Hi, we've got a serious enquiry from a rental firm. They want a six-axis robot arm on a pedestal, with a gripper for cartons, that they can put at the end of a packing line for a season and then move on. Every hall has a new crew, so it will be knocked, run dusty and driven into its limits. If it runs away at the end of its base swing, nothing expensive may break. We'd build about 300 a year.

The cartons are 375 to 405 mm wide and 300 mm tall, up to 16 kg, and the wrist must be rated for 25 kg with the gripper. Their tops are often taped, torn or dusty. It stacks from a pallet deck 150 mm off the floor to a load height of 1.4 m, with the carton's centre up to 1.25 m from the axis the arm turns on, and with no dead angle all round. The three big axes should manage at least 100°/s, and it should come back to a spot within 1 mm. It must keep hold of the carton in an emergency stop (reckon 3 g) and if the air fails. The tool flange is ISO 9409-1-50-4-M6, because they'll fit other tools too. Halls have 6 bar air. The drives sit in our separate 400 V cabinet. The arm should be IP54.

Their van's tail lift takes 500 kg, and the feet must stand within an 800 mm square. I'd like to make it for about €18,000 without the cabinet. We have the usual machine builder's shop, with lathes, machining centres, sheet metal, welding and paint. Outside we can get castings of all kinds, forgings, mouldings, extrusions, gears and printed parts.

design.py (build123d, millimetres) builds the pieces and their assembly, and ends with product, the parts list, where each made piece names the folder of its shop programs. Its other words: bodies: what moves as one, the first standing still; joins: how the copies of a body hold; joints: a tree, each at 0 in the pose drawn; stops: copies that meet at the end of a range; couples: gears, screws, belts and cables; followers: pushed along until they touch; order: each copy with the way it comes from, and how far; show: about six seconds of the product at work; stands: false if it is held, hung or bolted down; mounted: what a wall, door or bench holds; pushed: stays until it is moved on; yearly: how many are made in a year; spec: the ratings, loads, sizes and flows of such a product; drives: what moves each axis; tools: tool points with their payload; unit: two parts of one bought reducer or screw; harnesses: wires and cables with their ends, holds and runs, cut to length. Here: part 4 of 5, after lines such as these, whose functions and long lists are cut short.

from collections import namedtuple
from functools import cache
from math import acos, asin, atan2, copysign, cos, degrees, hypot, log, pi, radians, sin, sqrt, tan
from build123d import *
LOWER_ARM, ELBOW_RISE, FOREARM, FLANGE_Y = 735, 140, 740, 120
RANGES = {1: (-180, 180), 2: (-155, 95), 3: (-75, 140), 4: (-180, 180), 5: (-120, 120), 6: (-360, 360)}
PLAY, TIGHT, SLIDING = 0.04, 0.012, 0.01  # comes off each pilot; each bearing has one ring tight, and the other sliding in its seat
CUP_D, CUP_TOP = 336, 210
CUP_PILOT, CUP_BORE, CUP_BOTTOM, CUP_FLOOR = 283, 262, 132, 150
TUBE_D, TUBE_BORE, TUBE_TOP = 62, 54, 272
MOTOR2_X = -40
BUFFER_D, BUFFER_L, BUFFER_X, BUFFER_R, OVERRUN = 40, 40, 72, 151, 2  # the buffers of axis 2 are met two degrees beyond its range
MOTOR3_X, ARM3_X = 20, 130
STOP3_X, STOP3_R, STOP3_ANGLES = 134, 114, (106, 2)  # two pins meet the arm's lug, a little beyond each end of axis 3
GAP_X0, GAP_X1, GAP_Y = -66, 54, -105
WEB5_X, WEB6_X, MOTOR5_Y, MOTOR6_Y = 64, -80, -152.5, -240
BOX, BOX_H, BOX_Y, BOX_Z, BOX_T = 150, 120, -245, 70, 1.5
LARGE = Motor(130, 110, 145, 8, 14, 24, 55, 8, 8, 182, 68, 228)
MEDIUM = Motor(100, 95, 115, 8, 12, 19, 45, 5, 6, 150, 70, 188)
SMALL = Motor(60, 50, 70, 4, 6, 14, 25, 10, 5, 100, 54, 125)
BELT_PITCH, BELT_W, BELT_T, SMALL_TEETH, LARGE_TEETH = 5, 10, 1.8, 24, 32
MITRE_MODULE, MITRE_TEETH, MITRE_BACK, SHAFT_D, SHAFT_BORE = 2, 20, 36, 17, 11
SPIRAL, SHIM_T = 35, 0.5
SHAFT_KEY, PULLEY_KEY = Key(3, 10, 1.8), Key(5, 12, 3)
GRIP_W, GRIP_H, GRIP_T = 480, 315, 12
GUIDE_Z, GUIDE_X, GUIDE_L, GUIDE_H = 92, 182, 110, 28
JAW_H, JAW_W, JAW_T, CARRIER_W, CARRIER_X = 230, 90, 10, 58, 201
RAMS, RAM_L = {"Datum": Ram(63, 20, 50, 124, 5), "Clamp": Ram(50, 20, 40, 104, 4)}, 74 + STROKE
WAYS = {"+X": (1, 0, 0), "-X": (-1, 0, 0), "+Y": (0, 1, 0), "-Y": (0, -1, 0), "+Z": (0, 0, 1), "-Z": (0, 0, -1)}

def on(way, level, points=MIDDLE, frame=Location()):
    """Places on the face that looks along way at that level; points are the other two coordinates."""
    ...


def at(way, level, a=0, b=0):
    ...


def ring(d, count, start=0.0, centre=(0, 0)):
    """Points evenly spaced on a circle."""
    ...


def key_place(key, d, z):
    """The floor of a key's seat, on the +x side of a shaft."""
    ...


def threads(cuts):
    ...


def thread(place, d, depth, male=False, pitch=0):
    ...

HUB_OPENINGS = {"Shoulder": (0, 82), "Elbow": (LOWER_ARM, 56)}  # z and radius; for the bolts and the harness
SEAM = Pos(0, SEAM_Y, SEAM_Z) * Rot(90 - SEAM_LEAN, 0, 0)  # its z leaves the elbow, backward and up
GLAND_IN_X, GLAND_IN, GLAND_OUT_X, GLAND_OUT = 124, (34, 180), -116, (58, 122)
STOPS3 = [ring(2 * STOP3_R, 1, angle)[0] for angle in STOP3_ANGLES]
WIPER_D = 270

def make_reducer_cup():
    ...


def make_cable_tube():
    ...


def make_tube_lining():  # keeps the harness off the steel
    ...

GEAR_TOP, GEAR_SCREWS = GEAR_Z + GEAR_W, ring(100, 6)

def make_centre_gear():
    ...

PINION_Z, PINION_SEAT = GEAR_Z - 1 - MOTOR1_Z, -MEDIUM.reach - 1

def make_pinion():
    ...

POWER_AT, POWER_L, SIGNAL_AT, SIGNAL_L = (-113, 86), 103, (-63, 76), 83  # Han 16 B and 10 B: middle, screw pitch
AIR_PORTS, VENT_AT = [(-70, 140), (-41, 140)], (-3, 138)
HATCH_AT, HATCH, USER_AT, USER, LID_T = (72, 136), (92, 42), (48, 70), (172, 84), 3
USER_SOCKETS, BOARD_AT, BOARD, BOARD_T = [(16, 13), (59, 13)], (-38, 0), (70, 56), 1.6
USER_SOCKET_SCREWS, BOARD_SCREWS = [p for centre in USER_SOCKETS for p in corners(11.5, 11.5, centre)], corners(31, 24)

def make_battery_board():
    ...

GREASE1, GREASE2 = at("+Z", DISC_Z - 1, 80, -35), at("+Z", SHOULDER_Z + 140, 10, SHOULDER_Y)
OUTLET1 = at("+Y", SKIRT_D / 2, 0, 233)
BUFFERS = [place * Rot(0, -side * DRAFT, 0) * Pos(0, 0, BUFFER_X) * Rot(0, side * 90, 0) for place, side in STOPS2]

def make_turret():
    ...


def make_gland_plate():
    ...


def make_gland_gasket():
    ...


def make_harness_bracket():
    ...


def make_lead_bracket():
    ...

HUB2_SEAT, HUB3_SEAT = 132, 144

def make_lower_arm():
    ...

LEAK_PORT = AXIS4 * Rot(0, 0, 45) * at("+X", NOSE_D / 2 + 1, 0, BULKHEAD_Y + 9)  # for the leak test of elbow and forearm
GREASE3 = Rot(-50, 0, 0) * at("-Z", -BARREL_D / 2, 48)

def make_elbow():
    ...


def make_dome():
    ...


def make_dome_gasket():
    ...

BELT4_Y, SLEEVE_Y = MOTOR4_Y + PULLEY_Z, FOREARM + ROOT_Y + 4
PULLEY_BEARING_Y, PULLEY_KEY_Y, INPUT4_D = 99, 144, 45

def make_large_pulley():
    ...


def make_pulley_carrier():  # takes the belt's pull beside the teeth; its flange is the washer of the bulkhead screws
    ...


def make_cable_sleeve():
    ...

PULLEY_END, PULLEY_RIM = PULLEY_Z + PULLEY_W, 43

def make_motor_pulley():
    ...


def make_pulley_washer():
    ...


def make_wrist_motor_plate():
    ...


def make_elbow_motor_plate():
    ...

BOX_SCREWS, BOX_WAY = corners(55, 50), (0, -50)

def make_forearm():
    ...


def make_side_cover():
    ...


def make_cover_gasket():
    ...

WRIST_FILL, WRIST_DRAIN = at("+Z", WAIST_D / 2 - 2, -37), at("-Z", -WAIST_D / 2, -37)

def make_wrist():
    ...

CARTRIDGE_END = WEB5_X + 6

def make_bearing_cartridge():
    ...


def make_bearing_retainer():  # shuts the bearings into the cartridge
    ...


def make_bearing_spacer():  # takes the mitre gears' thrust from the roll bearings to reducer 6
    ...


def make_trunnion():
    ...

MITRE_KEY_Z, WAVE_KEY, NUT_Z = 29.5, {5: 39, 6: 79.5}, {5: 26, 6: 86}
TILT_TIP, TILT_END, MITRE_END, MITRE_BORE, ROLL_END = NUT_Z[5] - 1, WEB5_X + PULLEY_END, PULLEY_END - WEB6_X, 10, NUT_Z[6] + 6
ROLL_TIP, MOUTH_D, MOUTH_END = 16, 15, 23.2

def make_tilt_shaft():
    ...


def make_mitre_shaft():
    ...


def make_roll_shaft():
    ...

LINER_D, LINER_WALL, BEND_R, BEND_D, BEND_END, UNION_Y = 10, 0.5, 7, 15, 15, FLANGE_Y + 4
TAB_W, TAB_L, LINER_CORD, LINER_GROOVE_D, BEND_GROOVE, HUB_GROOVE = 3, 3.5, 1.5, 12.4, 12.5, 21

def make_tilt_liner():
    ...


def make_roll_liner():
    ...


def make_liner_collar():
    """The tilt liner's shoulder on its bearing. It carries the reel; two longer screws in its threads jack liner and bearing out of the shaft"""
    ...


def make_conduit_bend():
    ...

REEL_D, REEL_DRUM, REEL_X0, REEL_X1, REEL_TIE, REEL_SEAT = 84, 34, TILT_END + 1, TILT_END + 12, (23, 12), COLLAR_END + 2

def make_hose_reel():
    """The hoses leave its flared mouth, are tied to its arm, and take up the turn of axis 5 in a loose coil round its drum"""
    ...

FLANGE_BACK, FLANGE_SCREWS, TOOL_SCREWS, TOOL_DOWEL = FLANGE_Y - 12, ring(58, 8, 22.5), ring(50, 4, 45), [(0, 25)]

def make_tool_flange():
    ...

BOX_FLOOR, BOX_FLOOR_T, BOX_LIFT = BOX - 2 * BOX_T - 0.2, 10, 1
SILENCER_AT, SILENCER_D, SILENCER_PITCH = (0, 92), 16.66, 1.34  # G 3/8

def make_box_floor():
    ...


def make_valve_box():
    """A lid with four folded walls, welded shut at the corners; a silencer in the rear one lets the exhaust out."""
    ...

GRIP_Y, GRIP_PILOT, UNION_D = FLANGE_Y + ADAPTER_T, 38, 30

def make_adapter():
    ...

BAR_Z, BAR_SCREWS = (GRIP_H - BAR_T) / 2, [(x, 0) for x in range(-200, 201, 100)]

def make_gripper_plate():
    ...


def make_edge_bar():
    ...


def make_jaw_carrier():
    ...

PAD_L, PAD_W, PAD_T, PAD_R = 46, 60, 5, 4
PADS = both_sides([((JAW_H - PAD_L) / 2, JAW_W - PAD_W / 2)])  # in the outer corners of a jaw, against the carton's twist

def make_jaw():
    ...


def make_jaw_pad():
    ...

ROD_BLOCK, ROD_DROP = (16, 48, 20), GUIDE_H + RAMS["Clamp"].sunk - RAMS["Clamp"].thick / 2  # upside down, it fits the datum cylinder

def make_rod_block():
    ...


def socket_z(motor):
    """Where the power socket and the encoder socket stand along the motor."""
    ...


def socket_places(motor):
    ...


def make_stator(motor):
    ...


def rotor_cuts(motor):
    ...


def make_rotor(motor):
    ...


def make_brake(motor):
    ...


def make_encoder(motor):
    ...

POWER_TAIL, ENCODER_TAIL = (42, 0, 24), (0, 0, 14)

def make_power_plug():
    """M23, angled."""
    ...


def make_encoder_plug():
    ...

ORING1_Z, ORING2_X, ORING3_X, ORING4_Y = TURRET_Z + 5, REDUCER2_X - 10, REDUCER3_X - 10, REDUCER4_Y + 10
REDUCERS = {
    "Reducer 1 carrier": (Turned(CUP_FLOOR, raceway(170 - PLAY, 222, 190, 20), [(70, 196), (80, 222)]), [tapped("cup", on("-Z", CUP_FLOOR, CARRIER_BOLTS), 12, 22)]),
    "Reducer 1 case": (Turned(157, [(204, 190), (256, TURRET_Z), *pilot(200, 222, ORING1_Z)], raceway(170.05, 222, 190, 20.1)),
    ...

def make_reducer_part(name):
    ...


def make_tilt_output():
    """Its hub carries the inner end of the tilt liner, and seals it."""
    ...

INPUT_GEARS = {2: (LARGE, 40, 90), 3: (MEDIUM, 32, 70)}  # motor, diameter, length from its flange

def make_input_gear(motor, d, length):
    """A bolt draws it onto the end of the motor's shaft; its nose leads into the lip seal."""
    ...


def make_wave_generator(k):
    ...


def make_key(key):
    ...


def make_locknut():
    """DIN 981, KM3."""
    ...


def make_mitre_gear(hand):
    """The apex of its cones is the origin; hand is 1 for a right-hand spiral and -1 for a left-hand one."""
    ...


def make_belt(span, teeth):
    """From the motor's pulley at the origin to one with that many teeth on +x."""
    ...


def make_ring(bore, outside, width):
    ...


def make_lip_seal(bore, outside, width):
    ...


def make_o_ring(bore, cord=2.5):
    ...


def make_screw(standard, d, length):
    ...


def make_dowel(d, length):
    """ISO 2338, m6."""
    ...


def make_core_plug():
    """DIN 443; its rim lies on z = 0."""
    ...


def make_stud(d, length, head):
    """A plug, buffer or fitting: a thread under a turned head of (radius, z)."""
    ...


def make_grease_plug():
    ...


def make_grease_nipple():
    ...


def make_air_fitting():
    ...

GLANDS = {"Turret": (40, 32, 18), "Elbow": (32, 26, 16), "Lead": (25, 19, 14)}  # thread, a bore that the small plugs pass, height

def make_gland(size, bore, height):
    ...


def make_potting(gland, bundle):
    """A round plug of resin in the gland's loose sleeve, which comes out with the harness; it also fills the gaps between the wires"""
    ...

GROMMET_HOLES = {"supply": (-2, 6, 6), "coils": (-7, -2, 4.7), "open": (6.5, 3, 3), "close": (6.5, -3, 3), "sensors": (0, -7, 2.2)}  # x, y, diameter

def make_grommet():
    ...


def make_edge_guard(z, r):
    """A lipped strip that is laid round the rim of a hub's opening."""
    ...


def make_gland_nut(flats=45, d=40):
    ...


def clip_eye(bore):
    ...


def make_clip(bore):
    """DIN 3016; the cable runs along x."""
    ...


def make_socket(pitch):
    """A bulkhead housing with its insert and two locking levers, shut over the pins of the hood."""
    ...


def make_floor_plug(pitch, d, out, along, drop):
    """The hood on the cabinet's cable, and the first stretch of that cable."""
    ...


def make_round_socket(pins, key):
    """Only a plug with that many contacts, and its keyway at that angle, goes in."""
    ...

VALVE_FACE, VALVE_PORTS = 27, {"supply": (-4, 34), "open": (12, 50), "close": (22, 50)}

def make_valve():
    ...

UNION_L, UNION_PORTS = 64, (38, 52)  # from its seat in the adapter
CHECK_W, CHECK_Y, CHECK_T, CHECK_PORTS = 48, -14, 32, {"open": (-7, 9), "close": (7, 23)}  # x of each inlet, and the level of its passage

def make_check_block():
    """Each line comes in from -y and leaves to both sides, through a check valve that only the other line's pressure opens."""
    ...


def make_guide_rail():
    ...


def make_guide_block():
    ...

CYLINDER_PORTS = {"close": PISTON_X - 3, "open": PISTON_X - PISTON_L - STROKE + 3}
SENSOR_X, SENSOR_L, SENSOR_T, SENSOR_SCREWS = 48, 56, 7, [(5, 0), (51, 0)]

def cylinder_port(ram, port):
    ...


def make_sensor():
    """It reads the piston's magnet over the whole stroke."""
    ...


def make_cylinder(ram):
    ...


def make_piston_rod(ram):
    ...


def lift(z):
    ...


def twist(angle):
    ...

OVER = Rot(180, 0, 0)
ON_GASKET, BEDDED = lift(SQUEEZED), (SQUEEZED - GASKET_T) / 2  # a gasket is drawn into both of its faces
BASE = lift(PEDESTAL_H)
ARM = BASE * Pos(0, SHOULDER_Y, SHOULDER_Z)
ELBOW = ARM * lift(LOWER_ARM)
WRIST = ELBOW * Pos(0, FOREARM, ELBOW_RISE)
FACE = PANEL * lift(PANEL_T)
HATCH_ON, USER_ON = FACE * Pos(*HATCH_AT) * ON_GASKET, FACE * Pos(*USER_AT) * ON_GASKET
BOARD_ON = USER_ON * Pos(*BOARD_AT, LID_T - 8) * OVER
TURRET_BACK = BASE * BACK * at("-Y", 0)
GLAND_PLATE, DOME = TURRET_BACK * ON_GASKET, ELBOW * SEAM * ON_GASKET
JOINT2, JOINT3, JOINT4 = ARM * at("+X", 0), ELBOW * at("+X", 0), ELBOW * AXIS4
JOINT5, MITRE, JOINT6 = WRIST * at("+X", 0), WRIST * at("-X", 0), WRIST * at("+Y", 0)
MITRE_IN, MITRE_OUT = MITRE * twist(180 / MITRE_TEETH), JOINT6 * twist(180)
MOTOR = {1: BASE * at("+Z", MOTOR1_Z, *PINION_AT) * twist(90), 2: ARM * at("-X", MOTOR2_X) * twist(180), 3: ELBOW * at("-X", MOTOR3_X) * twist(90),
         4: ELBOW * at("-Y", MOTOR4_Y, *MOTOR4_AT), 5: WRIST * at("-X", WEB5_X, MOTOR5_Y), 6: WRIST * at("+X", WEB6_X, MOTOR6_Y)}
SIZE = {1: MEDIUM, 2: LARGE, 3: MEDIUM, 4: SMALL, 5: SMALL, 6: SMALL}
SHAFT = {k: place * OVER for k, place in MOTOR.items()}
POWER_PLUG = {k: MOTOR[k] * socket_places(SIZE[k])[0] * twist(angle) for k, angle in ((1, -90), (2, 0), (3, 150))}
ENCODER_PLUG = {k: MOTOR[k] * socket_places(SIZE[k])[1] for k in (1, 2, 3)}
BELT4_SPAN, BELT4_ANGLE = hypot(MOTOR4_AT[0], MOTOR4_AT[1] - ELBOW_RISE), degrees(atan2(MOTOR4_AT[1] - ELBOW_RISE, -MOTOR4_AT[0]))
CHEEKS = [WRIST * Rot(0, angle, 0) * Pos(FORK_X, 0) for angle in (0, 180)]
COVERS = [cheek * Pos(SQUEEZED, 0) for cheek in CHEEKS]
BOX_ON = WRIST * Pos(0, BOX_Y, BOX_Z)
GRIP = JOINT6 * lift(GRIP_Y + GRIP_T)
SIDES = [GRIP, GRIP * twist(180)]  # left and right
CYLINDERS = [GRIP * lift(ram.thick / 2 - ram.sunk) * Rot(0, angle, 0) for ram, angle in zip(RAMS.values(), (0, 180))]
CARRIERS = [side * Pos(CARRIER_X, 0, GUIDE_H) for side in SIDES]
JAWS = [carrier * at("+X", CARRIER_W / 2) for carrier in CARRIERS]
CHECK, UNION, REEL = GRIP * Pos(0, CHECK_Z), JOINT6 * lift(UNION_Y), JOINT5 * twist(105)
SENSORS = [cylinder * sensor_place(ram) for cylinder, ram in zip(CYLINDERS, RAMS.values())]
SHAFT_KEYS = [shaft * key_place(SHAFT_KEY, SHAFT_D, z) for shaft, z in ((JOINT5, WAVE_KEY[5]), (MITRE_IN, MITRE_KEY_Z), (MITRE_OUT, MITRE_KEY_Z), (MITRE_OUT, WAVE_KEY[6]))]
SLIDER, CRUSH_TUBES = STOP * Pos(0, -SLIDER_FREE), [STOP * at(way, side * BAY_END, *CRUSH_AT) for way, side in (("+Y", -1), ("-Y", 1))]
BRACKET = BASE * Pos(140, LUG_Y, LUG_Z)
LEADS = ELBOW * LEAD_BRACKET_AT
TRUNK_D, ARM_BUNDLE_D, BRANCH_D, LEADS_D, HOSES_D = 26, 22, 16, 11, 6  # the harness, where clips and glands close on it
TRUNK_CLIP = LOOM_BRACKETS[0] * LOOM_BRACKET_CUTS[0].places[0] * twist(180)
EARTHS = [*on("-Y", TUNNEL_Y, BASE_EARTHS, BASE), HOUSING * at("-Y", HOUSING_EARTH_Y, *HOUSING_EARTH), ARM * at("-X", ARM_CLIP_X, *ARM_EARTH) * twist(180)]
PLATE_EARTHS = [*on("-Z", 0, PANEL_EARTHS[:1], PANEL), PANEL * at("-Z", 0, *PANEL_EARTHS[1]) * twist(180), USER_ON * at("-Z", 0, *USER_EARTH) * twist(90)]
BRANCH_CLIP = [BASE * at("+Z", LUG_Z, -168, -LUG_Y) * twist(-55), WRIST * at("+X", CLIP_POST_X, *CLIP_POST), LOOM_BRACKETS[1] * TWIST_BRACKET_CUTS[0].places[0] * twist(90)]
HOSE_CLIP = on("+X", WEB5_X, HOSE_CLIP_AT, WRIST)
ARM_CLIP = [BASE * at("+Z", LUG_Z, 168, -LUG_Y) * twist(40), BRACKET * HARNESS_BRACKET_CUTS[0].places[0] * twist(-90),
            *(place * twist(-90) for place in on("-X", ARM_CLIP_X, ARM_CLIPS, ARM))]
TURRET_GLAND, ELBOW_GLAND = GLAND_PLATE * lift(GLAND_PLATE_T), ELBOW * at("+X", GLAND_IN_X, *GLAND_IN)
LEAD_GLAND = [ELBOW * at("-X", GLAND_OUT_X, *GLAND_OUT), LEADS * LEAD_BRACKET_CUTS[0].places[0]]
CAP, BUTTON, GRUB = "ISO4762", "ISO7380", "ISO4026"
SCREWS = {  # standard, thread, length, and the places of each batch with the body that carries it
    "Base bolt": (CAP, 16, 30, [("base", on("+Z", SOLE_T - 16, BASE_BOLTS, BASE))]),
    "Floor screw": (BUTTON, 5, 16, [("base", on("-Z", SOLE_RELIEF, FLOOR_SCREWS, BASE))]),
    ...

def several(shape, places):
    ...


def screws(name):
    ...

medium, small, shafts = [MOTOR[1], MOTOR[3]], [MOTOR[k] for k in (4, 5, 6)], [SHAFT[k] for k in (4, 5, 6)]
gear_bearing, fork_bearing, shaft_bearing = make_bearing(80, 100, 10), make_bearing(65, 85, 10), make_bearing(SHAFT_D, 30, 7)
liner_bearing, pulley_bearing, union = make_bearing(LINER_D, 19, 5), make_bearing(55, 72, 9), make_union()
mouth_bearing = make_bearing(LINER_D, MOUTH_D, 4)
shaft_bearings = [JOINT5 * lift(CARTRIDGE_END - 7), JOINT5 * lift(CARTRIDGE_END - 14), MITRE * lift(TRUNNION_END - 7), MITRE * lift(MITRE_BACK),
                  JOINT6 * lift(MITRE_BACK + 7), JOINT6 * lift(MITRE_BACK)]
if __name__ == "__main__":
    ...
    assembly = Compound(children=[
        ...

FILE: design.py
        USER_ON * Pos(*USER_SOCKETS[1], LID_T) * make_round_socket(3, 200),  # Service socket-1
        *several(make_ring(3, 4.2, 8), on("+Z", -8, BOARD_SCREWS, BOARD_ON)),  # Standoff
        BOARD_ON * make_battery_board(),  # Battery board-1
        FACE * Pos(*POWER_AT) * make_socket(POWER_L),  # Power socket-1
        FACE * Pos(*POWER_AT) * make_floor_plug(POWER_L, 21, 222, 160, 40),  # Power hood-1
        FACE * Pos(*SIGNAL_AT) * make_socket(SIGNAL_L),  # Signal socket-1
        FACE * Pos(*SIGNAL_AT) * make_floor_plug(SIGNAL_L, 10, 180, 95, 55),  # Signal hood-1
        *several(make_air_fitting(), on("+Z", 0, AIR_PORTS, FACE)),  # Air fitting
        FACE * Pos(*VENT_AT) * make_stud(12, 6, [(19, 0), (19, 3), (14, 4), (14, 8, 2)]),  # Vent-1
        BASE * make_reducer_cup(),  # Reducer cup-1
        BASE * make_cable_tube(),  # Cable tube-1
        BASE * make_tube_lining(),  # Tube lining-1
        BASE * lift(CUP_BOTTOM + 2.15) * make_o_ring(TUBE_D),  # Tube O-ring-1
        BASE * lift(CUP_TOP - 9) * make_lip_seal(256, WIPER_D, 8),  # Cup seal-1
        BASE * make_reducer_part("Reducer 1 carrier"),  # Reducer 1 carrier-1
        BASE * make_reducer_part("Reducer 1 case"),  # Reducer 1 case-1
        BASE * make_reducer_part("Reducer 1 input"),  # Reducer 1 input-1
        BASE * make_centre_gear(),  # Centre gear-1
        BASE * lift(GEAR_TOP + 2) * gear_bearing[0],  # Gear bearing inner-1
        BASE * lift(GEAR_TOP + 2) * gear_bearing[1],  # Gear bearing outer-1
        BASE * at("-Z", GEAR_TOP + 20) * make_lip_seal(TUBE_D, 80, 7),  # Tube seal-1
        BASE * lift(ORING1_Z) * make_o_ring(196),  # Turret O-ring-1
        BASE * make_turret(),  # Turret-1
        *several(make_grease_plug(), [BASE * GREASE1, BASE * GREASE2, ELBOW * LEAK_PORT, WRIST * WRIST_FILL]),  # Grease plug
        *several(make_screw(GRUB, 10, 8), [JOINT2 * lift(HUB2_SEAT), JOINT3 * lift(HUB3_SEAT), WRIST * WRIST_DRAIN, BASE * OUTLET1]),  # Taper plug
        ELBOW * GREASE3 * make_grease_nipple(),  # Grease nipple-1
        *several(make_stator(MEDIUM), medium),  # Medium stator
        *several(make_rotor(MEDIUM), medium),  # Medium rotor
        *several(make_brake(MEDIUM), medium),  # Medium brake
        *several(make_encoder(MEDIUM), medium),  # Medium encoder
        MOTOR[1] * make_pinion(),  # Pinion-1
        MOTOR[1] * lift(PINION_SEAT - 2) * make_ring(6.6, 22, 2),  # Pinion washer-1
        MOTOR[2] * make_stator(LARGE),  # Large stator-1
        MOTOR[2] * make_rotor(LARGE),  # Large rotor-1
        MOTOR[2] * make_brake(LARGE),  # Large brake-1
        MOTOR[2] * make_encoder(LARGE),  # Large encoder-1
        *several(make_power_plug(), POWER_PLUG.values()),  # Power plug
        *several(make_encoder_plug(), ENCODER_PLUG.values()),  # Encoder plug
        JOINT2 * make_reducer_part("Reducer 2 case"),  # Reducer 2 case-1
        JOINT2 * make_reducer_part("Reducer 2 output"),  # Reducer 2 output-1
        MOTOR[2] * make_input_gear(*INPUT_GEARS[2]),  # Reducer 2 input-1
        JOINT2 * lift(MOTOR2_X + 10) * make_lip_seal(40, 55, 7),  # Shoulder seal-1
        JOINT2 * lift(ORING2_X) * make_o_ring(198),  # Shoulder O-ring-1
        TURRET_BACK * lift(BEDDED) * make_gland_gasket(),  # Gland gasket-1
        GLAND_PLATE * make_gland_plate(),  # Gland plate-1
        TURRET_GLAND * make_gland(*GLANDS["Turret"]),  # Turret gland-1
        TURRET_GLAND * make_potting(GLANDS["Turret"], TRUNK_D),  # Turret potting-1
        GLAND_PLATE * OVER * make_gland_nut(),  # Gland nut-1
        BRACKET * make_harness_bracket(),  # Harness bracket-1
        TRUNK_CLIP * make_clip(TRUNK_D),  # Trunk clip-1
        *several(make_clip(BRANCH_D), BRANCH_CLIP),  # Branch clip
        *several(make_clip(HOSES_D), HOSE_CLIP),  # Hose clip
        *several(make_clip(ARM_BUNDLE_D), ARM_CLIP),  # Arm clip
        ARM * make_lower_arm(),  # Lower arm-1
        ARM * make_edge_guard(*HUB_OPENINGS["Shoulder"]),  # Shoulder edge guard-1
        ARM * make_edge_guard(*HUB_OPENINGS["Elbow"]),  # Elbow edge guard-1
        *several(make_stud(8, 11, [(BUFFER_D / 2, 0), (BUFFER_D / 2, BUFFER_L, 4)]), [BASE * place for place in BUFFERS]),  # Buffer
        *several(make_stud(16, 20, [(15, 0), (15, 22, 2)]), on("+X", STOP3_X, STOPS3, ELBOW)),  # Stop pin
        JOINT3 * make_reducer_part("Reducer 3 case"),  # Reducer 3 case-1
        JOINT3 * make_reducer_part("Reducer 3 output"),  # Reducer 3 output-1
        MOTOR[3] * make_input_gear(*INPUT_GEARS[3]),  # Reducer 3 input-1
        JOINT3 * lift(MOTOR3_X + 7) * make_lip_seal(32, 47, 7),  # Elbow seal-1
        JOINT3 * lift(ORING3_X) * make_o_ring(146),  # Elbow O-ring-1
        ELBOW * make_elbow(),  # Elbow-1
        ELBOW * SEAM * lift(BEDDED) * make_dome_gasket(),  # Dome gasket-1
        DOME * make_dome(),  # Dome-1
        ELBOW_GLAND * make_gland(*GLANDS["Elbow"]),  # Elbow gland-1
        ELBOW_GLAND * make_potting(GLANDS["Elbow"], ARM_BUNDLE_D),  # Elbow potting-1
        *several(make_gland(*GLANDS["Lead"]), LEAD_GLAND),  # Lead gland
        *several(make_potting(GLANDS["Lead"], LEADS_D), LEAD_GLAND),  # Lead potting
        LEADS * make_lead_bracket(),  # Lead bracket-1
        *several(make_stator(SMALL), small),  # Small stator
        *several(make_rotor(SMALL), small),  # Small rotor
        *several(make_brake(SMALL), small),  # Small brake
        *several(make_encoder(SMALL), small),  # Small encoder
        *several(make_motor_pulley(), shafts),  # Motor pulley
        *several(make_pulley_washer(), [shaft * lift(PULLEY_END) for shaft in shafts]),  # Pulley washer
        SHAFT[4] * make_elbow_motor_plate(),  # Elbow motor plate-1
        *several(make_wrist_motor_plate(), shafts[1:]),  # Wrist motor plate
        SHAFT[4] * twist(BELT4_ANGLE) * make_belt(BELT4_SPAN, LARGE_TEETH),  # Elbow belt-1
        SHAFT[5] * twist(180) * make_belt(-MOTOR5_Y, SMALL_TEETH),  # Tilt belt-1
        SHAFT[6] * make_belt(-MOTOR6_Y, SMALL_TEETH),  # Roll belt-1
        JOINT4 * make_large_pulley(),  # Large pulley-1
        JOINT4 * key_place(PULLEY_KEY, INPUT4_D, PULLEY_KEY_Y) * make_key(PULLEY_KEY),  # Pulley key-1
        JOINT4 * lift(PULLEY_BEARING_Y) * pulley_bearing[0],  # Pulley bearing inner-1
        JOINT4 * lift(PULLEY_BEARING_Y) * pulley_bearing[1],  # Pulley bearing outer-1
        JOINT4 * make_pulley_carrier(),  # Pulley carrier-1
        JOINT4 * make_reducer_part("Reducer 4 case"),  # Reducer 4 case-1
        JOINT4 * make_reducer_part("Reducer 4 output"),  # Reducer 4 output-1
        JOINT4 * make_reducer_part("Reducer 4 input"),  # Reducer 4 input-1
        JOINT4 * lift(ORING4_Y) * make_o_ring(116),  # Nose O-ring-1
        JOINT4 * make_cable_sleeve(),  # Cable sleeve-1
        WRIST * make_forearm(),  # Forearm-1
        *several(make_cover_gasket(), [cheek * Pos(BEDDED, 0) for cheek in CHEEKS]),  # Cover gasket
        *several(make_side_cover(), COVERS),  # Side cover
        JOINT5 * make_bearing_cartridge(),  # Bearing cartridge-1
        JOINT5 * make_tilt_shaft(),  # Tilt shaft-1
        JOINT5 * lift(CARTRIDGE_END) * make_bearing_retainer(),  # Bearing retainer-1
        JOINT5 * at("-Z", GAP_X1) * make_lip_seal(25, 35, 7),  # Tilt seal-1
        *several(make_key(SHAFT_KEY), SHAFT_KEYS),  # Shaft key
        *several(make_locknut(), [JOINT5 * lift(NUT_Z[5]), JOINT6 * lift(NUT_Z[6])]),  # Locknut
        JOINT5 * lift(TILT_END - 5) * liner_bearing[0],  # Liner bearing inner-1
        JOINT5 * lift(TILT_END - 5) * liner_bearing[1],  # Liner bearing outer-1
        JOINT5 * make_reducer_part("Reducer 5 case"),  # Reducer 5 case-1
        JOINT5 * make_tilt_output(),  # Reducer 5 output-1
        JOINT5 * make_wave_generator(5),  # Reducer 5 input-1
        *several(shaft_bearing[0], shaft_bearings),  # Shaft bearing inner
        *several(shaft_bearing[1], shaft_bearings),  # Shaft bearing outer
        MITRE * lift(-WEB6_X - 10) * fork_bearing[0],  # Fork bearing inner-1
        MITRE * lift(-WEB6_X - 10) * fork_bearing[1],  # Fork bearing outer-1
        WRIST * make_wrist(),  # Wrist-1
        MITRE * make_trunnion(),  # Trunnion-1
        MITRE_IN * make_mitre_shaft(),  # Mitre shaft-1
        MITRE * lift(MITRE_END) * make_core_plug(),  # Core plug-1
        MITRE * at("-Z", MITRE_BACK + 14) * make_lip_seal(SHAFT_D, 26, 6),  # Mitre seal-1
        MITRE_IN * make_mitre_gear(-1),  # Left mitre gear-1
        MITRE_OUT * make_mitre_gear(1),  # Right mitre gear-1
        *several(make_ring(17.1, 24, SHIM_T), [gear * lift(MITRE_BACK - SHIM_T) for gear in (MITRE_IN, MITRE_OUT)]),  # Mitre shim
        MITRE_OUT * make_roll_shaft(),  # Roll shaft-1
        JOINT6 * make_bearing_spacer(),  # Bearing spacer-1
        JOINT6 * make_reducer_part("Reducer 6 case"),  # Reducer 6 case-1
        JOINT6 * make_reducer_part("Reducer 6 output"),  # Reducer 6 output-1
        MITRE_OUT * make_wave_generator(6),  # Reducer 6 input-1
        JOINT5 * make_tilt_liner(),  # Tilt liner-1
        JOINT6 * make_roll_liner(),  # Roll liner-1
        JOINT6 * lift(MOUTH_END - 4) * mouth_bearing[0],  # Mouth bearing inner-1
        JOINT6 * lift(MOUTH_END - 4) * mouth_bearing[1],  # Mouth bearing outer-1
        JOINT6 * at("-Z", ROLL_TIP + 3) * make_lip_seal(LINER_D - PLAY, MOUTH_D, 3),  # Mouth seal-1
        WRIST * make_conduit_bend(),  # Conduit bend-1
        *several(make_o_ring(LINER_D, LINER_CORD), [JOINT6 * lift(BEND_GROOVE), JOINT5 * lift(BEND_GROOVE), JOINT5 * lift(HUB_GROOVE)]),  # Liner O-ring
        REEL * make_liner_collar(),  # Liner collar-1
        REEL * make_hose_reel(),  # Hose reel-1
        JOINT6 * at("-Z", FLANGE_BACK + 4) * make_lip_seal(LINER_D - PLAY, 19, 7),  # Flange seal-1
        JOINT6 * make_tool_flange(),  # Tool flange-1
        JOINT6 * at("+Z", FLANGE_Y - 10, *TOOL_DOWEL[0]) * make_dowel(6, 36),  # Tool dowel-1
        BOX_ON * make_box_floor(),  # Box floor-1
        BOX_ON * Pos(*BOX_WAY, 2) * make_grommet(),  # Box grommet-1
        BOX_ON * lift(BOX_FLOOR_T) * make_valve(),  # Valve-1
        BOX_ON * make_valve_box(),  # Valve box-1
        BOX_ON * at("-Y", -BOX / 2, *SILENCER_AT) * make_stud(SILENCER_D, 10, [(11, 0), (11, 6), (8, 6), (8, 28, 2)]),  # Silencer-1
        BOX_ON * at("+Y", BOX_T - BOX / 2, *SILENCER_AT) * make_gland_nut(22, SILENCER_D),  # Silencer nut-1
        JOINT6 * make_adapter(),  # Adapter-1
        UNION * union[0],  # Union housing-1
        UNION * union[1],  # Union stem-1
        GRIP * lift(-GRIP_T) * make_gripper_plate(),  # Gripper plate-1
        *several(make_edge_bar(), [GRIP * Pos(0, z) for z in (BAR_Z, -BAR_Z)]),  # Edge bar
        *several(make_guide_rail(), [side * Pos(GUIDE_X, z) for side in SIDES for z in (GUIDE_Z, -GUIDE_Z)]),  # Guide rail
        *several(make_guide_block(), [side * Pos(CARRIER_X, z) for side in SIDES for z in (GUIDE_Z, -GUIDE_Z)]),  # Guide block
        CYLINDERS[0] * make_cylinder(RAMS["Datum"]),  # Datum cylinder-1
        CYLINDERS[0] * make_piston_rod(RAMS["Datum"]),  # Datum rod-1
        CYLINDERS[1] * make_cylinder(RAMS["Clamp"]),  # Clamp cylinder-1
        CYLINDERS[1] * make_piston_rod(RAMS["Clamp"]),  # Clamp rod-1
        SENSORS[0] * make_sensor(),  # Datum sensor-1
        SENSORS[1] * make_sensor(),  # Clamp sensor-1
        CHECK * make_check_block(),  # Check block-1
        *several(make_rod_block(), [CARRIERS[0] * lift(-ROD_BLOCK[2]) * OVER, CARRIERS[1]]),  # Rod block
        *several(make_jaw_carrier(), CARRIERS),  # Jaw carrier
        *several(make_jaw(), JAWS),  # Jaw
        *several(make_jaw_pad(), [place for jaw in JAWS for place in on("+Z", -PAD_T, PADS, jaw)]),  # Jaw pad
        *screws("Base bolt"),  # Base bolt
        *screws("Floor screw"),  # Floor screw
        *screws("Carrier bolt"),  # Carrier bolt
        *screws("Tube screw"),  # Tube screw
        *screws("Cup screw"),  # Cup screw
        *screws("Housing screw"),  # Housing screw
        *screws("Panel screw"),  # Panel screw
        *screws("Socket screw"),  # Socket screw
        *screws("User screw"),  # User screw
        *screws("Lid screw"),  # Lid screw
        *screws("Pack screw"),  # Pack screw
        *screws("Gear screw"),  # Gear screw
        *screws("Pinion screw"),  # Pinion screw
        *screws("Shoulder draw bolt"),  # Shoulder draw bolt
        *screws("Elbow draw bolt"),  # Elbow draw bolt
        *screws("Stop screw"),  # Stop screw
        *screws("Crush screw"),  # Crush screw
        *screws("Slider screw"),  # Slider screw
        *screws("Turret bolt"),  # Turret bolt
        *screws("Motor screw"),  # Motor screw
        *screws("Reducer screw"),  # Reducer screw
        *screws("Gland plate screw"),  # Gland plate screw
        *screws("Bracket screw"),  # Bracket screw
        *screws("Short clip screw"),  # Short clip screw
        *screws("Earth screw"),  # Earth screw
        *screws("Panel earth screw"),  # Panel earth screw
        *screws("Floor bracket screw"),  # Floor bracket screw
        *screws("Clip screw"),  # Clip screw
        *screws("Shoulder bolt"),  # Shoulder bolt
        *screws("Elbow bolt"),  # Elbow bolt
        *screws("Bulkhead screw"),  # Bulkhead screw
        *screws("Elbow plate screw"),  # Elbow plate screw
        *screws("Lead bracket screw"),  # Lead bracket screw
        *screws("Dome screw"),  # Dome screw
        *screws("Small motor screw"),  # Small motor screw
        *screws("Pulley screw"),  # Pulley screw
        *screws("Pulley set screw"),  # Pulley set screw
        *screws("Mitre set screw"),  # Mitre set screw
        *screws("Sleeve screw"),  # Sleeve screw
        *screws("Root screw"),  # Root screw
        *screws("Wrist plate screw"),  # Wrist plate screw
        *screws("Cartridge screw"),  # Cartridge screw
        *screws("Cover screw"),  # Cover screw
        *screws("Port screw"),  # Port screw
        *screws("Tilt screw"),  # Tilt screw
        *screws("Reel screw"),  # Reel screw
        *screws("Trunnion screw"),  # Trunnion screw
        *screws("Snout screw"),  # Snout screw
        *screws("Flange screw"),  # Flange screw
        *screws("Box screw"),  # Box screw
        *screws("Valve screw"),  # Valve screw
        *screws("Hood screw"),  # Hood screw
        *screws("Adapter screw"),  # Adapter screw
        *screws("Gripper screw"),  # Gripper screw
        *screws("Bar screw"),  # Bar screw
        *screws("Guide screw"),  # Guide screw
        *screws("Check screw"),  # Check screw
        *screws("Union set screw"),  # Union set screw
        *screws("Rod block screw"),  # Rod block screw
        *screws("Sensor screw"),  # Sensor screw
        *screws("Cylinder screw"),  # Cylinder screw
        *screws("Block screw"),  # Block screw
        *screws("Rod screw"),  # Rod screw
        *screws("Jaw screw"),  # Jaw screw
    ])


# ---------------------------------------------------------------- wiring and hoses
# The cabinet holds the amplifiers, the safety relay and the stop button, which cuts the amplifiers and the brake supply.
#   Rail            source                     volts   amps                     by way of
#   motors 1 to 6   one amplifier each         400     5, 7.5, 5, 1.6 each      power socket; U, V, W and PE to each
#   brakes 1 to 6   the amplifiers' outputs    24      0.8, 1, 0.8, 0.3 each    two more cores to each motor
#   encoders        the amplifiers' inputs     5       0.1 each                 signal socket, battery board; one cable each with its RS-485 pair, the screens earthed at the board
#   turn counters   battery pack               3.6     0.0002 each              straight from the pack; the service socket feeds them, fused and clamped, while it is changed
#   valve           two outputs of the cabinet 24      0.05                     the user socket and the tool cable
#   sensors         three inputs of the same   24      0.06                     tool cable; the pressure switch is on the valve, the jaws' sensors come by the rotary feed-through
#   earth           the cabinet's earth bar                                     the power socket's leading PE contact, to base and panel; from these to housing, lower arm and user plate
#   air             the shop's line, 6 bar                                      air fitting 1, valve, hose reel, conduit, rotary feed-through, check block, cylinders
# The controller lifts only with the pressure up, the datum jaw on its stop and the clamp jaw short of its own.

LABELLED = {"keyed": "label and length"}
MOTOR_NAME = {1: ("Medium", 1), 2: ("Large", 1), 3: ("Medium", 2), 4: ("Small", 1), 5: ("Small", 2), 6: ("Small", 3)}


def motor(k, *parts):
    size, number = MOTOR_NAME[k]
    return [f"{size} {part}-{number}" for part in parts or ("stator", "brake", "encoder")]


def spots(frame, *points):
    return [(frame * Pos(*point)).position for point in points]


def end(copy, by, place, **more):
    """The cable leaves along the z of place."""
    return {"on": copy, "by": by, "at": place.position, "out": Plane(place).z_dir, "row": Plane(place).x_dir, **more}


def hold(place, **how):
    return {"at": place.position, "along": Plane(place).z_dir, **how}


def clipped(copy, place, bore):
    return hold(place * clip_eye(bore) * at("+X", 0), by=copy)


def motor_ends(k, **when):
    stator, encoder = motor(k, "stator", "encoder")
    if k in POWER_PLUG:
        return {f"motor {k}": end(stator, "M23 6", POWER_PLUG[k] * at("+X", *POWER_TAIL), drawn=f"Power plug-{k}", **LABELLED),
                f"encoder {k}": end(encoder, "M12 8", ENCODER_PLUG[k] * Pos(*ENCODER_TAIL), drawn=f"Encoder plug-{k}", **LABELLED)}
    power, signal = on(*(("-X", -9) if k == 6 else ("+X", 9)), [(36, z) for z in socket_z(SMALL)], MOTOR[k])
    return {f"motor {k}": end(stator, "Micro-Fit 2x3", power * twist(90), **LABELLED, **when), f"encoder {k}": end(encoder, "JST GH 7", signal * twist(90), **LABELLED, **when)}


def cable(kind, d, start, stop, cores, first=1):
    return {"kind": kind, "d": d, "from": start, "to": stop, "cores": [[net, str(first + n), str(1 + n), colour, amps] for n, (net, colour, amps) in enumerate(cores)]}


def motor_cores(k, amps, brake):
    return [(f"U{k}", "black", amps), (f"V{k}", "brown", amps), ("PE", "green-yellow", 0), (f"BRAKE{k}", "red", brake), (f"BRAKE{k}_0V", "blue", brake), (f"W{k}", "grey", amps)]


def motor_cable(k, start="power"):
    return cable("6x0.34 torsion cable 600 V", 6, start, f"motor {k}", motor_cores(k, 1.6, 0.3), 6 * k - 5 if start == "power" else 1)

def motor_wires(k, start="power"):
    """The large motors have single cores, which bear the twist of axis 1 better than a thick cable."""
    (mm2, amps, brake), before = (1.5, 7.5, 1) if SIZE[k] == LARGE else (1, 5, 0.8), 6 * k - 6 if start == "power" else 0
    return [[net, f"{start}.{before + n}", f"motor {k}.{n}", f"{0.34 if 'BRAKE' in net else mm2} mm2 flex 600 V {colour}", current]
            for n, (net, colour, current) in enumerate(motor_cores(k, amps, brake), 1)]


def encoder_cable(k, start):
    cores = [("+5V", "red", 0.1), ("GND", "black", 0.1), ("VBAT", "brown", 0.0002), ("GND", "white", 0.0002), (f"D{k}+", "green", 0.02), (f"D{k}-", "yellow", 0.02), ("SCREEN", "drain", 0)]
    return cable("6x0.14 screened torsion cable, twisted pairs and drain wire", 5, start, f"encoder {k}", cores)


def tool_cable(start):
    cores = [("+24V", "brown", 0.06), ("0V", "blue", 0.11), ("CLOSE", "white", 0.05), ("OPEN", "black", 0.05), ("PRESSURE", "grey", 0.01), ("DATUM", "pink", 0.01), ("CLAMP", "violet", 0.01)]
    return cable("7x0.14 torsion cable", 4.7, start, "coils", cores)


def hose(start, stop, d=3):
    return {"kind": f"PU hose {d}x{ {3: 2, 6: 4}[d] }", "d": d, "from": start, "to": stop}


def sleeved(*via):
    return {"via": list(via), "cover": "white sleeve"}


def on_board(reference):
    return {"board": "Battery board-1", "ref": reference, **LABELLED}


def earth_lug(n):
    """The lug under earth washer n."""
    place, screw = (EARTHS + PLATE_EARTHS)[n - 1], f"Earth screw-{n}" if n <= len(EARTHS) else f"Panel earth screw-{n - len(EARTHS)}"
    return end(screw, "ring M5", place * at("-Y", 0), row=Plane(place).z_dir)


def inline(harness, plug, place, mate):
    frame, body = (WRIST, "forearm") if harness == "Wrist" else (ELBOW, "elbow")
    half = end(None, plug, frame * place, mates=mate, body=body, **LABELLED)
    return {key: value for key, value in half.items() if key != "on"}


def feeding(harness):
    """The halves of the plug pairs that feed that harness."""
    return {name: inline(harness, plug, place, f"{harness}.{name} in") for name, (plug, place) in PAIRS[harness].items()}


def fed(harness, by="Main"):
    return {f"{name} in": inline(harness, plug, place * OVER, f"{by}.{name}") for name, (plug, place) in PAIRS[harness].items()}


def in_grommet(*names):
    return {f"{name} way": hold(BOX_ON * Pos(*BOX_WAY, 6) * Pos(*GROMMET_HOLES[name][:2]), by="Box grommet-1") for name in names}


BEHIND, VALVE = FACE * lift(-10), BOX_ON * lift(BOX_FLOOR_T)
VALVE_ENDS = {name: end("Valve-1", "fitting", VALVE * at("-Y", VALVE_FACE, *port)) for name, port in VALVE_PORTS.items()}
PAIRS = {  # each voltage has a housing of its own kind
    "Elbow": {"motor 3": ("Mini-Fit 2x3", at("+X", -15, 40, 95)), "encoder 3": ("Micro-Fit 2x4", at("+X", -15, 57, 95))},
    "Forearm": {"motor 5": ("Micro-Fit 2x3", at("+Y", -32, 50, 140)), "motor 6": ("Micro-Fit 2x3", at("+Y", -32, 50, 158)), "coils": ("JST SM 7", at("+Y", -32, 50, 176)),
                "encoder 5": ("Micro-Fit 2x4", at("+Y", -32, 70, 140)), "encoder 6": ("Micro-Fit 2x4", at("+Y", -32, 70, 158)), "supply": ("fitting", at("+Y", -32, 70, 176))},
    # Parted here, under the right cover, the clamp's lines let the tilt belt, the reel and the tilt liner pass.
    "Wrist": {"open line": ("fitting", at("-Y", -170, 76, 42)), "close line": ("fitting", at("-Y", -170, 88, 42)), "sensors line": ("PicoBlade 4", at("-Y", -170, 100, 42))}}
MAIN = {
    "name": "Main", "after": "Trunk clip-1",
    "ends": {
        "power": end("Power hood-1", "heavy-duty 40", BEHIND * at("-Z", 0, *POWER_AT), drawn="Power socket-1", fitted_in_place=True),
        "user": end("User socket-1", "solder", USER_ON * at("-Z", LID_T - 10, *USER_SOCKETS[0]), pitch=2),
        "air": end("Air fitting-1", "fitting", FACE * at("-Z", -14, *AIR_PORTS[0])),
        "base earth": {**earth_lug(1), "after": "Earth washer-1"}, "arm earth": {**earth_lug(5), "after": "Earth washer-5"},
        **{f"board {k}": on_board(f"J{k}") for k in RANGES}, **motor_ends(1), **motor_ends(2), **motor_ends(4), **feeding("Elbow"), **feeding("Forearm")},
    "holds": {
        "floor": clipped("Trunk clip-1", TRUNK_CLIP, TRUNK_D), "turret": hold(TURRET_GLAND * lift(5), by="Turret potting-1"), "branch": clipped("Branch clip-1", BRANCH_CLIP[0], BRANCH_D),
        **{f"arm {n}": clipped(f"Arm clip-{n}", clip, ARM_BUNDLE_D) for n, clip in enumerate(ARM_CLIP, 1)},
        "elbow": hold(ELBOW_GLAND * lift(4), by="Elbow potting-1"), "split": hold(ELBOW * at("+X", 95, *GLAND_IN))},
    "runs": [
        # The tails lie folded in the housing, and let the panel be wired 170 away from it.
        {"via": ["power", 430, *spots(BASE, (-108, -225, 70), (-62, -182, 58), (-15, -225, 50), (35, -262, 48), (72, -215, 52)), "floor"], "cover": "ties"},
        ["user", 410, *spots(BASE, (50, -270, 100), (0, -215, 112), (45, -195, 118), (100, -240, 105), (105, -200, 80)), "floor"],
        ["air", 420, *spots(BASE, (-72, -250, 120), (-55, -195, 105), (0, -235, 95), (55, -255, 88), (70, -205, 80)), "floor"],
        *([f"board {k}", 400, *spots(BASE, (2, -240, 78), (18, -208, 118), (62, -198, 138), (104, -182, 110), (82, -150, 76)), "floor"] for k in RANGES), ["base earth", 240, *spots(BASE, (-48, -205, 100), (10, -175, 105), (60, -160, 88)), "floor"],
        # A loose turn round the floor of the base shares the swing of axis 1 with the stretch in the tube.
        sleeved("floor", 940, *spots(BASE, (130, -90, 45), (160, 10, 32), (105, 115, 28), (10, 130, 28), (-28, 65, 48), (-6, 10, 100), (0, 0, 140), (0, 5, 280), (6, 15, 360)), "turret"),
        sleeved("turret", 340, *spots(BASE, (-8, -115, 435), (-55, -155, 365), (-105, -140, 295)), "branch"),
        sleeved("branch", 155, *spots(BASE, (-190, -25, 295)), "motor 1"), sleeved("branch", 285, *spots(BASE, (-215, -35, 320), (-232, -8, 420)), "encoder 1"),
        sleeved("branch", 245, *spots(BASE, (-200, -10, 295), (-198, 50, 348)), "motor 2"), sleeved("branch", 335, *spots(BASE, (-215, 10, 290), (-252, 125, 345)), "encoder 2"),
        sleeved("turret", 330, *spots(BASE, (25, -115, 435), (65, -150, 365), (100, -125, 295)), "arm 1"),
        sleeved("arm 1", 222, *spots(BASE, (200, -35, 264), (238, 25, 240)), "arm 2"),
        sleeved("arm 2", 452, *spots(ARM, (262, -55, -85), (245, -15, -10), (205, 0, 60), (212, 0, 150)), "arm 3"), sleeved("arm 3", 248, "arm 4"), ["arm 3", 75, "arm earth"],
        sleeved("arm 4", 565, *spots(ELBOW, (205, 0, -130), (205, 0, -45), (262, 5, 45), (245, 20, 145)), "elbow"), ["elbow", 33, "split"],
        ["split", 145, *spots(ELBOW, (10, 22, 195)), "motor 4"], ["split", 175, *spots(ELBOW, (20, 15, 188)), "encoder 4"],
        *(["split", 145, *spots(ELBOW, (52, 48, 135)), name] for name in PAIRS["Elbow"]), *(["split", length, name] for name, length in zip(PAIRS["Forearm"], (92, 85, 80, 82, 72, 75)))],
    "wires": [*(wire for k in (1, 2, 3) for wire in motor_wires(k)), ["PE", "base earth.1", "arm earth.1", "1.5 mm2 flex 600 V green-yellow", 0]],
    "cables": [*map(motor_cable, (4, 5, 6)), *(encoder_cable(k, f"board {k}") for k in RANGES), hose("air", "supply", 6), tool_cable("user")]}
ELBOW_LEADS = {
    "name": "Elbow", "after": "Lead gland-2",
    "ends": {**fed("Elbow"), **motor_ends(3)},
    "holds": {"gather": hold(ELBOW * at("-X", -88, *GLAND_OUT)), **{f"leads {n}": hold(gland * lift(3), by=f"Lead potting-{n}") for n, gland in enumerate(LEAD_GLAND, 1)}},
    "runs": [
        *([f"{name} in", 75, "gather"] for name in PAIRS["Elbow"]), {"via": ["gather", 31, "leads 1"], "cover": "tape"},
        sleeved("leads 1", 225, *spots(ELBOW, (-170, 62, 100), (-183, 90, 55), (-172, 135, 55)), "leads 2"),
        sleeved("leads 2", 260, *spots(ELBOW, (-162, 142, 160), (-145, 112, 190), (-138, 92, 120)), "motor 3"),
        sleeved("leads 2", 330, *spots(ELBOW, (-162, 142, 145), (-140, 118, 168), (-128, 105, 110), (-152, 115, 20)), "encoder 3")],
    "wires": motor_wires(3, "motor 3 in"), "cables": [encoder_cable(3, "encoder 3 in")]}
FOREARM_LOOM = {
    "name": "Forearm", "after": "Branch clip-3",
    "ends": {**fed("Forearm"), **motor_ends(5), **motor_ends(6, after="Roll belt-1"), "coils": end("Valve-1", "JST XH 7", VALVE * at("-Y", VALVE_FACE + 6, -22, 44)), "supply": VALVE_ENDS["supply"]},
    "holds": {"elbow": clipped("Branch clip-3", BRANCH_CLIP[2], BRANCH_D), "forearm": clipped("Branch clip-2", BRANCH_CLIP[1], BRANCH_D), **in_grommet("supply", "coils")},
    "runs": [
        *([f"{name} in", length, *spots(ELBOW, (22, -112, 150)), "elbow"] for name, length in zip(PAIRS["Forearm"], (140, 145, 150, 165, 170, 175))),
        # A loose turn in the neck shares the swing of axis 4 with the straight stretch from the dome.
        ["elbow", 560, *spots(JOINT4, (0, 0, -40), (0, 0, 70), (0, 0, SLEEVE_Y), *((*ring(48, 1, 90 * k)[0], 262 + 24 * k) for k in range(5))), "forearm"],
        ["forearm", 112, "motor 6"], ["forearm", 105, "encoder 6"],
        ["forearm", 190, *spots(WRIST, (8, -300, 15), (8, -250, 40)), "motor 5"], ["forearm", 210, *spots(WRIST, (-45, -270, 38)), "encoder 5"],
        ["forearm", 105, "supply way", 92, "supply"], ["forearm", 100, "coils way", 110, "coils"]],
    "cables": [*(lead for k in (5, 6) for lead in (motor_cable(k, f"motor {k} in"), encoder_cable(k, f"encoder {k} in"))), hose("supply in", "supply", 6), tool_cable("coils in")]}
SENSOR_CORES = [("+24V", "brown", 0.04), ("0V", "blue", 0.04), ("DATUM", "pink", 0.01), ("CLAMP", "violet", 0.01)]
CLAMP_WAYS = ("open", "close", "sensors")


def clamp_lines(start, stop):
    """Two hoses and four wires; start and stop make the names of their ends."""
    return {"wires": [[net, f"{start.format('sensors')}.{pin}", f"{stop.format('sensors')}.{pin}", f"AWG26 PTFE flex {colour}", amps] for pin, (net, colour, amps) in enumerate(SENSOR_CORES, 1)],
            "cables": [hose(start.format(port), stop.format(port)) for port in CYLINDER_PORTS]}


CLAMP_LINES = {
    "name": "Clamp air", "after": "Hose clip-1",
    "ends": {**{port: VALVE_ENDS[port] for port in CYLINDER_PORTS}, "sensors": end("Valve-1", "JST XH 4", VALVE * at("-Y", VALVE_FACE + 6, -22, 24)), **feeding("Wrist")},
    "holds": {**in_grommet(*CLAMP_WAYS), "clip 1": clipped("Hose clip-1", HOSE_CLIP[0], HOSES_D), "fan": hold(HOSE_CLIP[0] * clip_eye(HOSES_D) * at("+X", 20))},
    "runs": [*([name, 110, f"{name} way", 175, *spots(WRIST, (5, -299, 46), (28, -318, 22), (62, -305, 18)), "clip 1"] for name in CLAMP_WAYS),
             ["clip 1", 20, "fan"], *(["fan", length, name] for name, length in zip(PAIRS["Wrist"], (58, 62, 66)))],
    **clamp_lines("{}", "{} line")}
WRIST_LINES = {
    "name": "Wrist", "after": "Union stem-1",
    "ends": {**fed("Wrist", "Clamp air"), "stem": end("Union stem-1", "lead", UNION * OVER, pitch=0.5)},
    "holds": {"clip 2": clipped("Hose clip-2", HOSE_CLIP[1], HOSES_D), "reel": hold(REEL * Pos(*REEL_TIE, REEL_X1 + HOSES_D / 2) * at("+Y", 0), tie="Hose reel-1")},
    "runs": [*([f"{name} in", length, "clip 2"] for name, length in zip(PAIRS["Wrist"], (81, 84, 88))),
             ["clip 2", 266, *spots(JOINT5, (-45, 36, 92), *((*ring(60, 1, angle)[0], x) for angle, x in ((90, 97), (30, 97), (-30, 98), (-90, 100), (-150, 103)))), "reel"],
             ["reel", 260, *spots(REEL, (13, -3, 106), (0, 0, 92)), *spots(WRIST, (16, 0, 0), (3, 3, 0), (0, 16, 0)), "stem"]],
    **clamp_lines("{} line in", "stem")}


def battery_lead(name, source, reference, net, length):
    return {"name": name, "after": "Battery board-1" if reference == "J8" else "@hatch", "ends": {"source": source, "board": on_board(reference)},
            "runs": [{"via": ["source", length, "board"], "cover": "twisted"}],
            "wires": [[net, "source.1", "board.1", "AWG26 red", 0.001], ["GND", "source.2", "board.2", "AWG26 black", 0.001]]}


def jumper(name, after, start, stop, *way, **conductors):
    return {"name": name, "after": after, "ends": {"a": start, "b": stop}, "runs": [["a", *way, "b"]], **conductors}


def union_hose(port, length):
    outlet = UNION * at("+Y", UNION_D / 2 + 1, 0, UNION_PORTS[list(CHECK_PORTS).index(port)])
    inlet = CHECK * at("-Y", CHECK_Y, *CHECK_PORTS[port])
    return jumper(f"Union {port}", "Gripper screw-1", end("Union housing-1", "fitting", outlet), end("Check block-1", "fitting", inlet), length, cables=[hose("a", "b")])


def cylinder_hose(port, name, length):
    n = list(RAMS).index(name)
    outlet = CHECK * at(("+X", "-X")[n], 0, CHECK_Y / 2, CHECK_PORTS[port][1]) * lift(CHECK_W / 2)
    inlet = CYLINDERS[n] * cylinder_port(RAMS[name], port)
    return jumper(f"{name} {port}", "Cylinder screw-1", end("Check block-1", "fitting", outlet), end(f"{name} cylinder-1", "fitting", inlet), length, cables=[hose("a", "b")])


def sensor_lead(name, length):
    n = list(RAMS).index(name)
    plug = end("Union housing-1", "M5 3", UNION * at("-Y", -UNION_D / 2 - 1, 0, UNION_PORTS[1 - n]), **LABELLED)
    lead = cable("3x0.14 sensor cable", 3, "a", "b", [*SENSOR_CORES[:2], SENSOR_CORES[2 + n]])
    return jumper(f"{name} sensor", "Gripper screw-1", plug, end(f"{name} sensor-1", "lead", SENSORS[n] * at("-X", 0, 0, SENSOR_T / 2), pitch=1), length, cables=[lead])


def earth_contact(side):
    return end("Power socket-1", "ferrule", BEHIND * at("-Z", 0, POWER_AT[0], POWER_AT[1] + side * 38))


def earth_lead(name, start, n, *way):
    return jumper(f"{name} earth", f"Earth washer-{n}", start, earth_lug(n), *way, wires=[["PE", "a.1", "b.1", "2.5 mm2 green-yellow", 0]])


SIGNALS = [*((f"D{k}{sign}", colour, 0.02) for k in RANGES for sign, colour in (("+", "green"), ("-", "yellow"))), ("SUPPLY", "red", 0.6), ("GND", "black", 0.6), ("SCREEN", "drain", 0)]
HARNESSES = [
    MAIN, ELBOW_LEADS, FOREARM_LOOM, CLAMP_LINES, WRIST_LINES,
    earth_lead("Base", earth_contact(1), 2, 330, *spots(BASE, (-105, -245, 135), (-70, -255, 142), (-35, -295, 130), (-15, -270, 108))), earth_lead("Panel", earth_contact(-1), 6, 155),
    earth_lead("Housing", earth_lug(3), 4, 110), earth_lead("User plate", earth_lug(7), 8, 170, *spots(BASE, (120, -265, 75))),
    {"name": "Signal", "after": "@hatch", "runs": [["socket", 290, *spots(BASE, (-78, -250, 92), (-72, -200, 95), (-35, -180, 75), (-2, -210, 55), (-10, -262, 62)), "board"]],
     "ends": {"socket": end("Signal hood-1", "heavy-duty 42", BEHIND * at("-Z", 0, *SIGNAL_AT), drawn="Signal socket-1", fitted_in_place=True), "board": on_board("J9")},
     "cables": [cable("14x0.14 screened cable, twisted pairs and drain wire", 6.5, "socket", "board", SIGNALS)]},
    battery_lead("Battery", end("Battery pack-1", "lead", HATCH_ON * OVER * at("+Z", 8, -23), row=WAYS["+Z"]), "J7", "VBAT", 130),
    battery_lead("Service battery", end("Service socket-1", "solder", USER_ON * at("-Z", LID_T - 10, *USER_SOCKETS[1]), pitch=3), "J8", "SERVICE", 95),
    union_hose("close", 72), union_hose("open", 72), sensor_lead("Datum", 66), sensor_lead("Clamp", 60),
    cylinder_hose("close", "Datum", 105), cylinder_hose("close", "Clamp", 110), cylinder_hose("open", "Datum", 54), cylinder_hose("open", "Clamp", 62)]


# ---------------------------------------------------------------- the product

def one(*names):
    return [f"{name}-1" for name in names]


def each(name, *numbers):
    return [f"{name}-{k}" for k in numbers]


def put(copies, way=None, travel=150, **more):
    """One step of the order; a place as the way means along its z."""
    step = {"put": [copies] if isinstance(copies, str) else copies, **more}
    return step if way is None else {**step, "from": WAYS[way] if isinstance(way, str) else Plane(way).z_dir, "travel": travel}


def batch(name, k=0):
    batches = SCREWS[name][3]
    first = 1 + sum(len(places) for _, places in batches[:k])
    return each(name, *range(first, first + len(batches[k][1])))


def drive_in(name, k=0, travel=0, **more):
    return put(batch(name, k), SCREWS[name][3][k][1][0], travel or SCREWS[name][2] + 20, **more)


def group(name, way, travel, *steps, **more):
    return [{"group": name, "steps": list(steps)}, put(f"@{name}", way, travel, **more)]


def whole_motor(k):
    return motor(k) + motor(k, "rotor")


def reducer(k):
    return one(f"Reducer {k} case", f"Reducer {k} {'output' if k > 1 else 'carrier'}", f"Reducer {k} input")


def rings(name, number=1):
    return [f"{name} bearing {ring}-{number}" for ring in ("inner", "outer")]


def air_cylinder(name):
    return one(f"{name} cylinder", f"{name} rod")


def belt_motor(k, plate, way):
    n = k - 3
    return group(f"motor {k}", way, 220, put(whole_motor(k)), put(plate, SHAFT[k], 40), drive_in("Small motor screw", n - 1, 130), put(f"Motor pulley-{n}", SHAFT[k], 40),
                 put(f"Pulley washer-{n}", SHAFT[k], 20), drive_in("Pulley screw", n - 1))


def geared_motor(k, bolt):
    """The input gear is bolted on at the bench, and enters its seal with the lip."""
    return group(f"motor {k}", "-X", 220, put(whole_motor(k)), put(reducer(k)[2], "+X", 70), drive_in(bolt))


def crush_steps(n):
    return [*group(f"crush tube {n}", "+Z", 60, put(f"Crush tube-{n}"), put(f"Stop buffer-{n}", CRUSH_TUBES[n - 1], 20)), drive_in("Crush screw", n - 1)]


def key_in(n):
    return put(f"Shaft key-{n}", SHAFT_KEYS[n - 1], 30)


def cylinder_steps(k):
    name = list(RAMS)[k]
    return group(f"cylinder {k + 1}", "+Y", 60, put(air_cylinder(name)), put(f"{name} sensor-1", SENSORS[k], 20), drive_in("Sensor screw", k))


def jaw_steps(n):
    outward = Plane(JAWS[n - 1]).location
    return [put(f"Rod block-{n}", "+Y", 60), drive_in("Rod screw", n - 1, 60), put(f"Jaw carrier-{n}", "+Y", 60), drive_in("Block screw", n - 1), drive_in("Rod block screw", n - 1),
            *group(f"jaw {n}", outward, 40, put(f"Jaw-{n}"), put(each("Jaw pad", 2 * n - 1, 2 * n), outward * OVER, 20)), drive_in("Jaw screw", n - 1)]


GREY, WHITE, BLUE_GREY = "#cfcfd2 paint", "#f2f2f2 paint", "#73768f paint"
MADE = [
    ("mild steel S235", WHITE, ["Foot plate", "Leg", "Gusset", "Rail", "Pedestal top"]),
    ("ductile iron", GREY, ["Base", "Reducer cup", "Turret", "Lower arm"]),
    ("aluminium A356", GREY, ["Connector housing", "Elbow", "Dome", "Forearm", "Side cover", "Wrist"]),
    ("mild steel S235", GREY, ["Panel", "Battery hatch", "User plate", "Gland plate", "Harness bracket", "Lead bracket"]),
    ("mild steel S235", "zinc steel", ["Base floor", "Pulley washer", "Elbow motor plate", "Wrist motor plate", "Bearing retainer", "Loom bracket", "Twist bracket", "Pulley carrier", "Crush tube"]),
    ("structural steel S355", "zinc steel", ["Stop block"]),
    ("alloy steel 42CrMo4", "blackened steel", ["Cable tube", "Trunnion", "Tilt shaft", "Mitre shaft", "Roll shaft"]),
    ("alloy steel 42CrMo4", "steel", ["Centre gear", "Pinion"]),
    ("alloy steel 42CrMo4", "zinc steel", ["Tool flange", "Stop slider"]),
    ("aluminium 6061-T6", "aluminium", ["Motor pulley", "Large pulley", "Bearing cartridge", "Bearing spacer", "Adapter", "Box floor", "Edge bar", "Rod block"]),
    ("aluminium 6061-T6", BLUE_GREY, ["Gripper plate", "Jaw carrier", "Jaw"]),
    ("steel DC01", "#eeee84 paint", ["Valve box"]),
    ("stainless steel 304", "steel", ["Tilt liner", "Roll liner", "Liner collar"]),
    ("acetal (POM)", "white plastic", ["Cable sleeve", "Tube lining"]),
    ("PA12", "white plastic", ["Hose reel", "Conduit bend"]),
    ("rubber", "black rubber", ["Jaw pad"]),
    ("rubber NBR", "black rubber", [f"{name} gasket" for name in ("Housing", "Hatch", "User", "Gland", "Dome", "Cover")]),
    ("FR4", "green plastic", ["Battery board"])]
PIECES = {name: {"folder": name.lower().replace(" ", "_"), "material": material, "finish": finish} for material, finish, names in MADE for name in names}
PIECES |= {name: {"bought": f"{standard} M{d}x{length}"} for name, (standard, d, length, _) in SCREWS.items()}


def buy(name, sold_as, grams, finish="steel", material="steel", **more):
    PIECES[name] = {"bought": sold_as, "grams": grams, "finish": finish, "material": material, **more}


for size, kind, sold_as, masses in (
        ("Large", LARGE, "AC servo motor 130, 400 V 3 kW 9.6 N m, with oil seal, 24 V brake and absolute encoder", (8200, 3000, 1400, 400)),
        ("Medium", MEDIUM, "AC servo motor 100, 400 V 2 kW 6.4 N m, with oil seal, 24 V brake and absolute encoder", (3900, 1400, 700, 300)),
        ("Small", SMALL, "AC servo motor 60, 400 V 400 W 1.27 N m, with oil seal, 24 V brake and absolute encoder", (900, 380, 220, 100))):
    sockets = [[thread(place, d, 7, True, 1)] * (kind != SMALL) for place, d in zip(socket_places(kind), (23, 12))]
    buy(f"{size} stator", sold_as, masses[0], GREY, threads=sockets[0])
    buy(f"{size} rotor", sold_as, masses[1], threads=threads(rotor_cuts(kind)))
    buy(f"{size} brake", sold_as, masses[2])
    buy(f"{size} encoder", sold_as, masses[3], GREY, "aluminium", threads=sockets[1])
for k, sold_as, masses in (
        (1, "hollow cycloidal reducer 100C, ratio 36.75, 980 N m", (7500, 12000, 700)), (2, "cycloidal reducer 160N, ratio 156, 1600 N m", (7500, 14000, 600)),
        (3, "cycloidal reducer 60N, ratio 121, 600 N m", (3200, 5700, 300)), (4, "hollow strain wave reducer 32, ratio 80, 153 N m, with crossed roller bearing", (1700, 1000, 400)),
        (5, "high-torque cup strain wave reducer 25, ratio 120, 87 N m, 217 N m in starts and stops, with crossed roller bearing", (400, 850, 250)),
        (6, "high-torque cup strain wave reducer 20, ratio 80, 44 N m, with the large crossed roller bearing: pitch circle 73, 187 N m of tilt", (550, 350, 100))):
    for copy, grams in zip(reducer(k), masses):
        name = copy[:-2]
        buy(name, sold_as, grams, GREY if name in ("Reducer 3 case", "Reducer 5 output", "Reducer 6 case") else "steel", threads=threads(REDUCERS[name][1]) if name in REDUCERS else [])
for name, sold_as, grams in (
        ("Gear", "ball bearing 6816 C3, 80 x 100 x 10", 150), ("Fork", "sealed ball bearing 6813-2RS C3, 65 x 85 x 10", 130), ("Pulley", "sealed ball bearing 6811-2RZ C3, 55 x 72 x 9", 85),
        ("Shaft", "sealed ball bearing 6903-2RS C3, 17 x 30 x 7", 18), ("Liner", "sealed ball bearing 6800-2RS C3, 10 x 19 x 5", 5), ("Mouth", "sealed ball bearing 6700-2RS, 10 x 15 x 4", 2)):
    buy(f"{name} bearing inner", sold_as, 0.4 * grams)
    buy(f"{name} bearing outer", sold_as, 0.6 * grams)
for name, sizes, grams in (("Tube", "62 x 80 x 7", 25), ("Shoulder", "40 x 55 x 7", 14), ("Elbow", "32 x 47 x 7", 11),
                           ("Tilt", "25 x 35 x 7", 7), ("Mitre", "17 x 26 x 6", 4), ("Flange", "10 x 19 x 7", 3)):
    buy(f"{name} seal", f"lip seal DIN 3760, {sizes}, NBR", grams, "black rubber", "rubber NBR")
for name, length in (("Elbow", 265), ("Tilt", 425), ("Roll", 600)):
    buy(f"{name} belt", f"toothed belt HTD {length}-5M-10", 0.04 * length, "black rubber", "rubber CR")
for name, bore in (("Trunk clip", TRUNK_D), ("Branch clip", BRANCH_D), ("Arm clip", ARM_BUNDLE_D), ("Hose clip", HOSES_D)):
    buy(name, f"cable clip DIN 3016, {bore} x 15", round(4 + 0.6 * bore), "zinc steel")
for (name, (size, *_)), grams in zip(GLANDS.items(), (110, 65, 35)):
    buy(f"{name} gland", f"barrier cable gland M{size} x 1.5, short, with potting sleeve", grams, "nickel", "brass", threads=[thread(Location(), size, 9, True, 1.5)])
    buy(f"{name} potting", "soft polyurethane potting resin", round(grams / 10), "black plastic", "TPU")
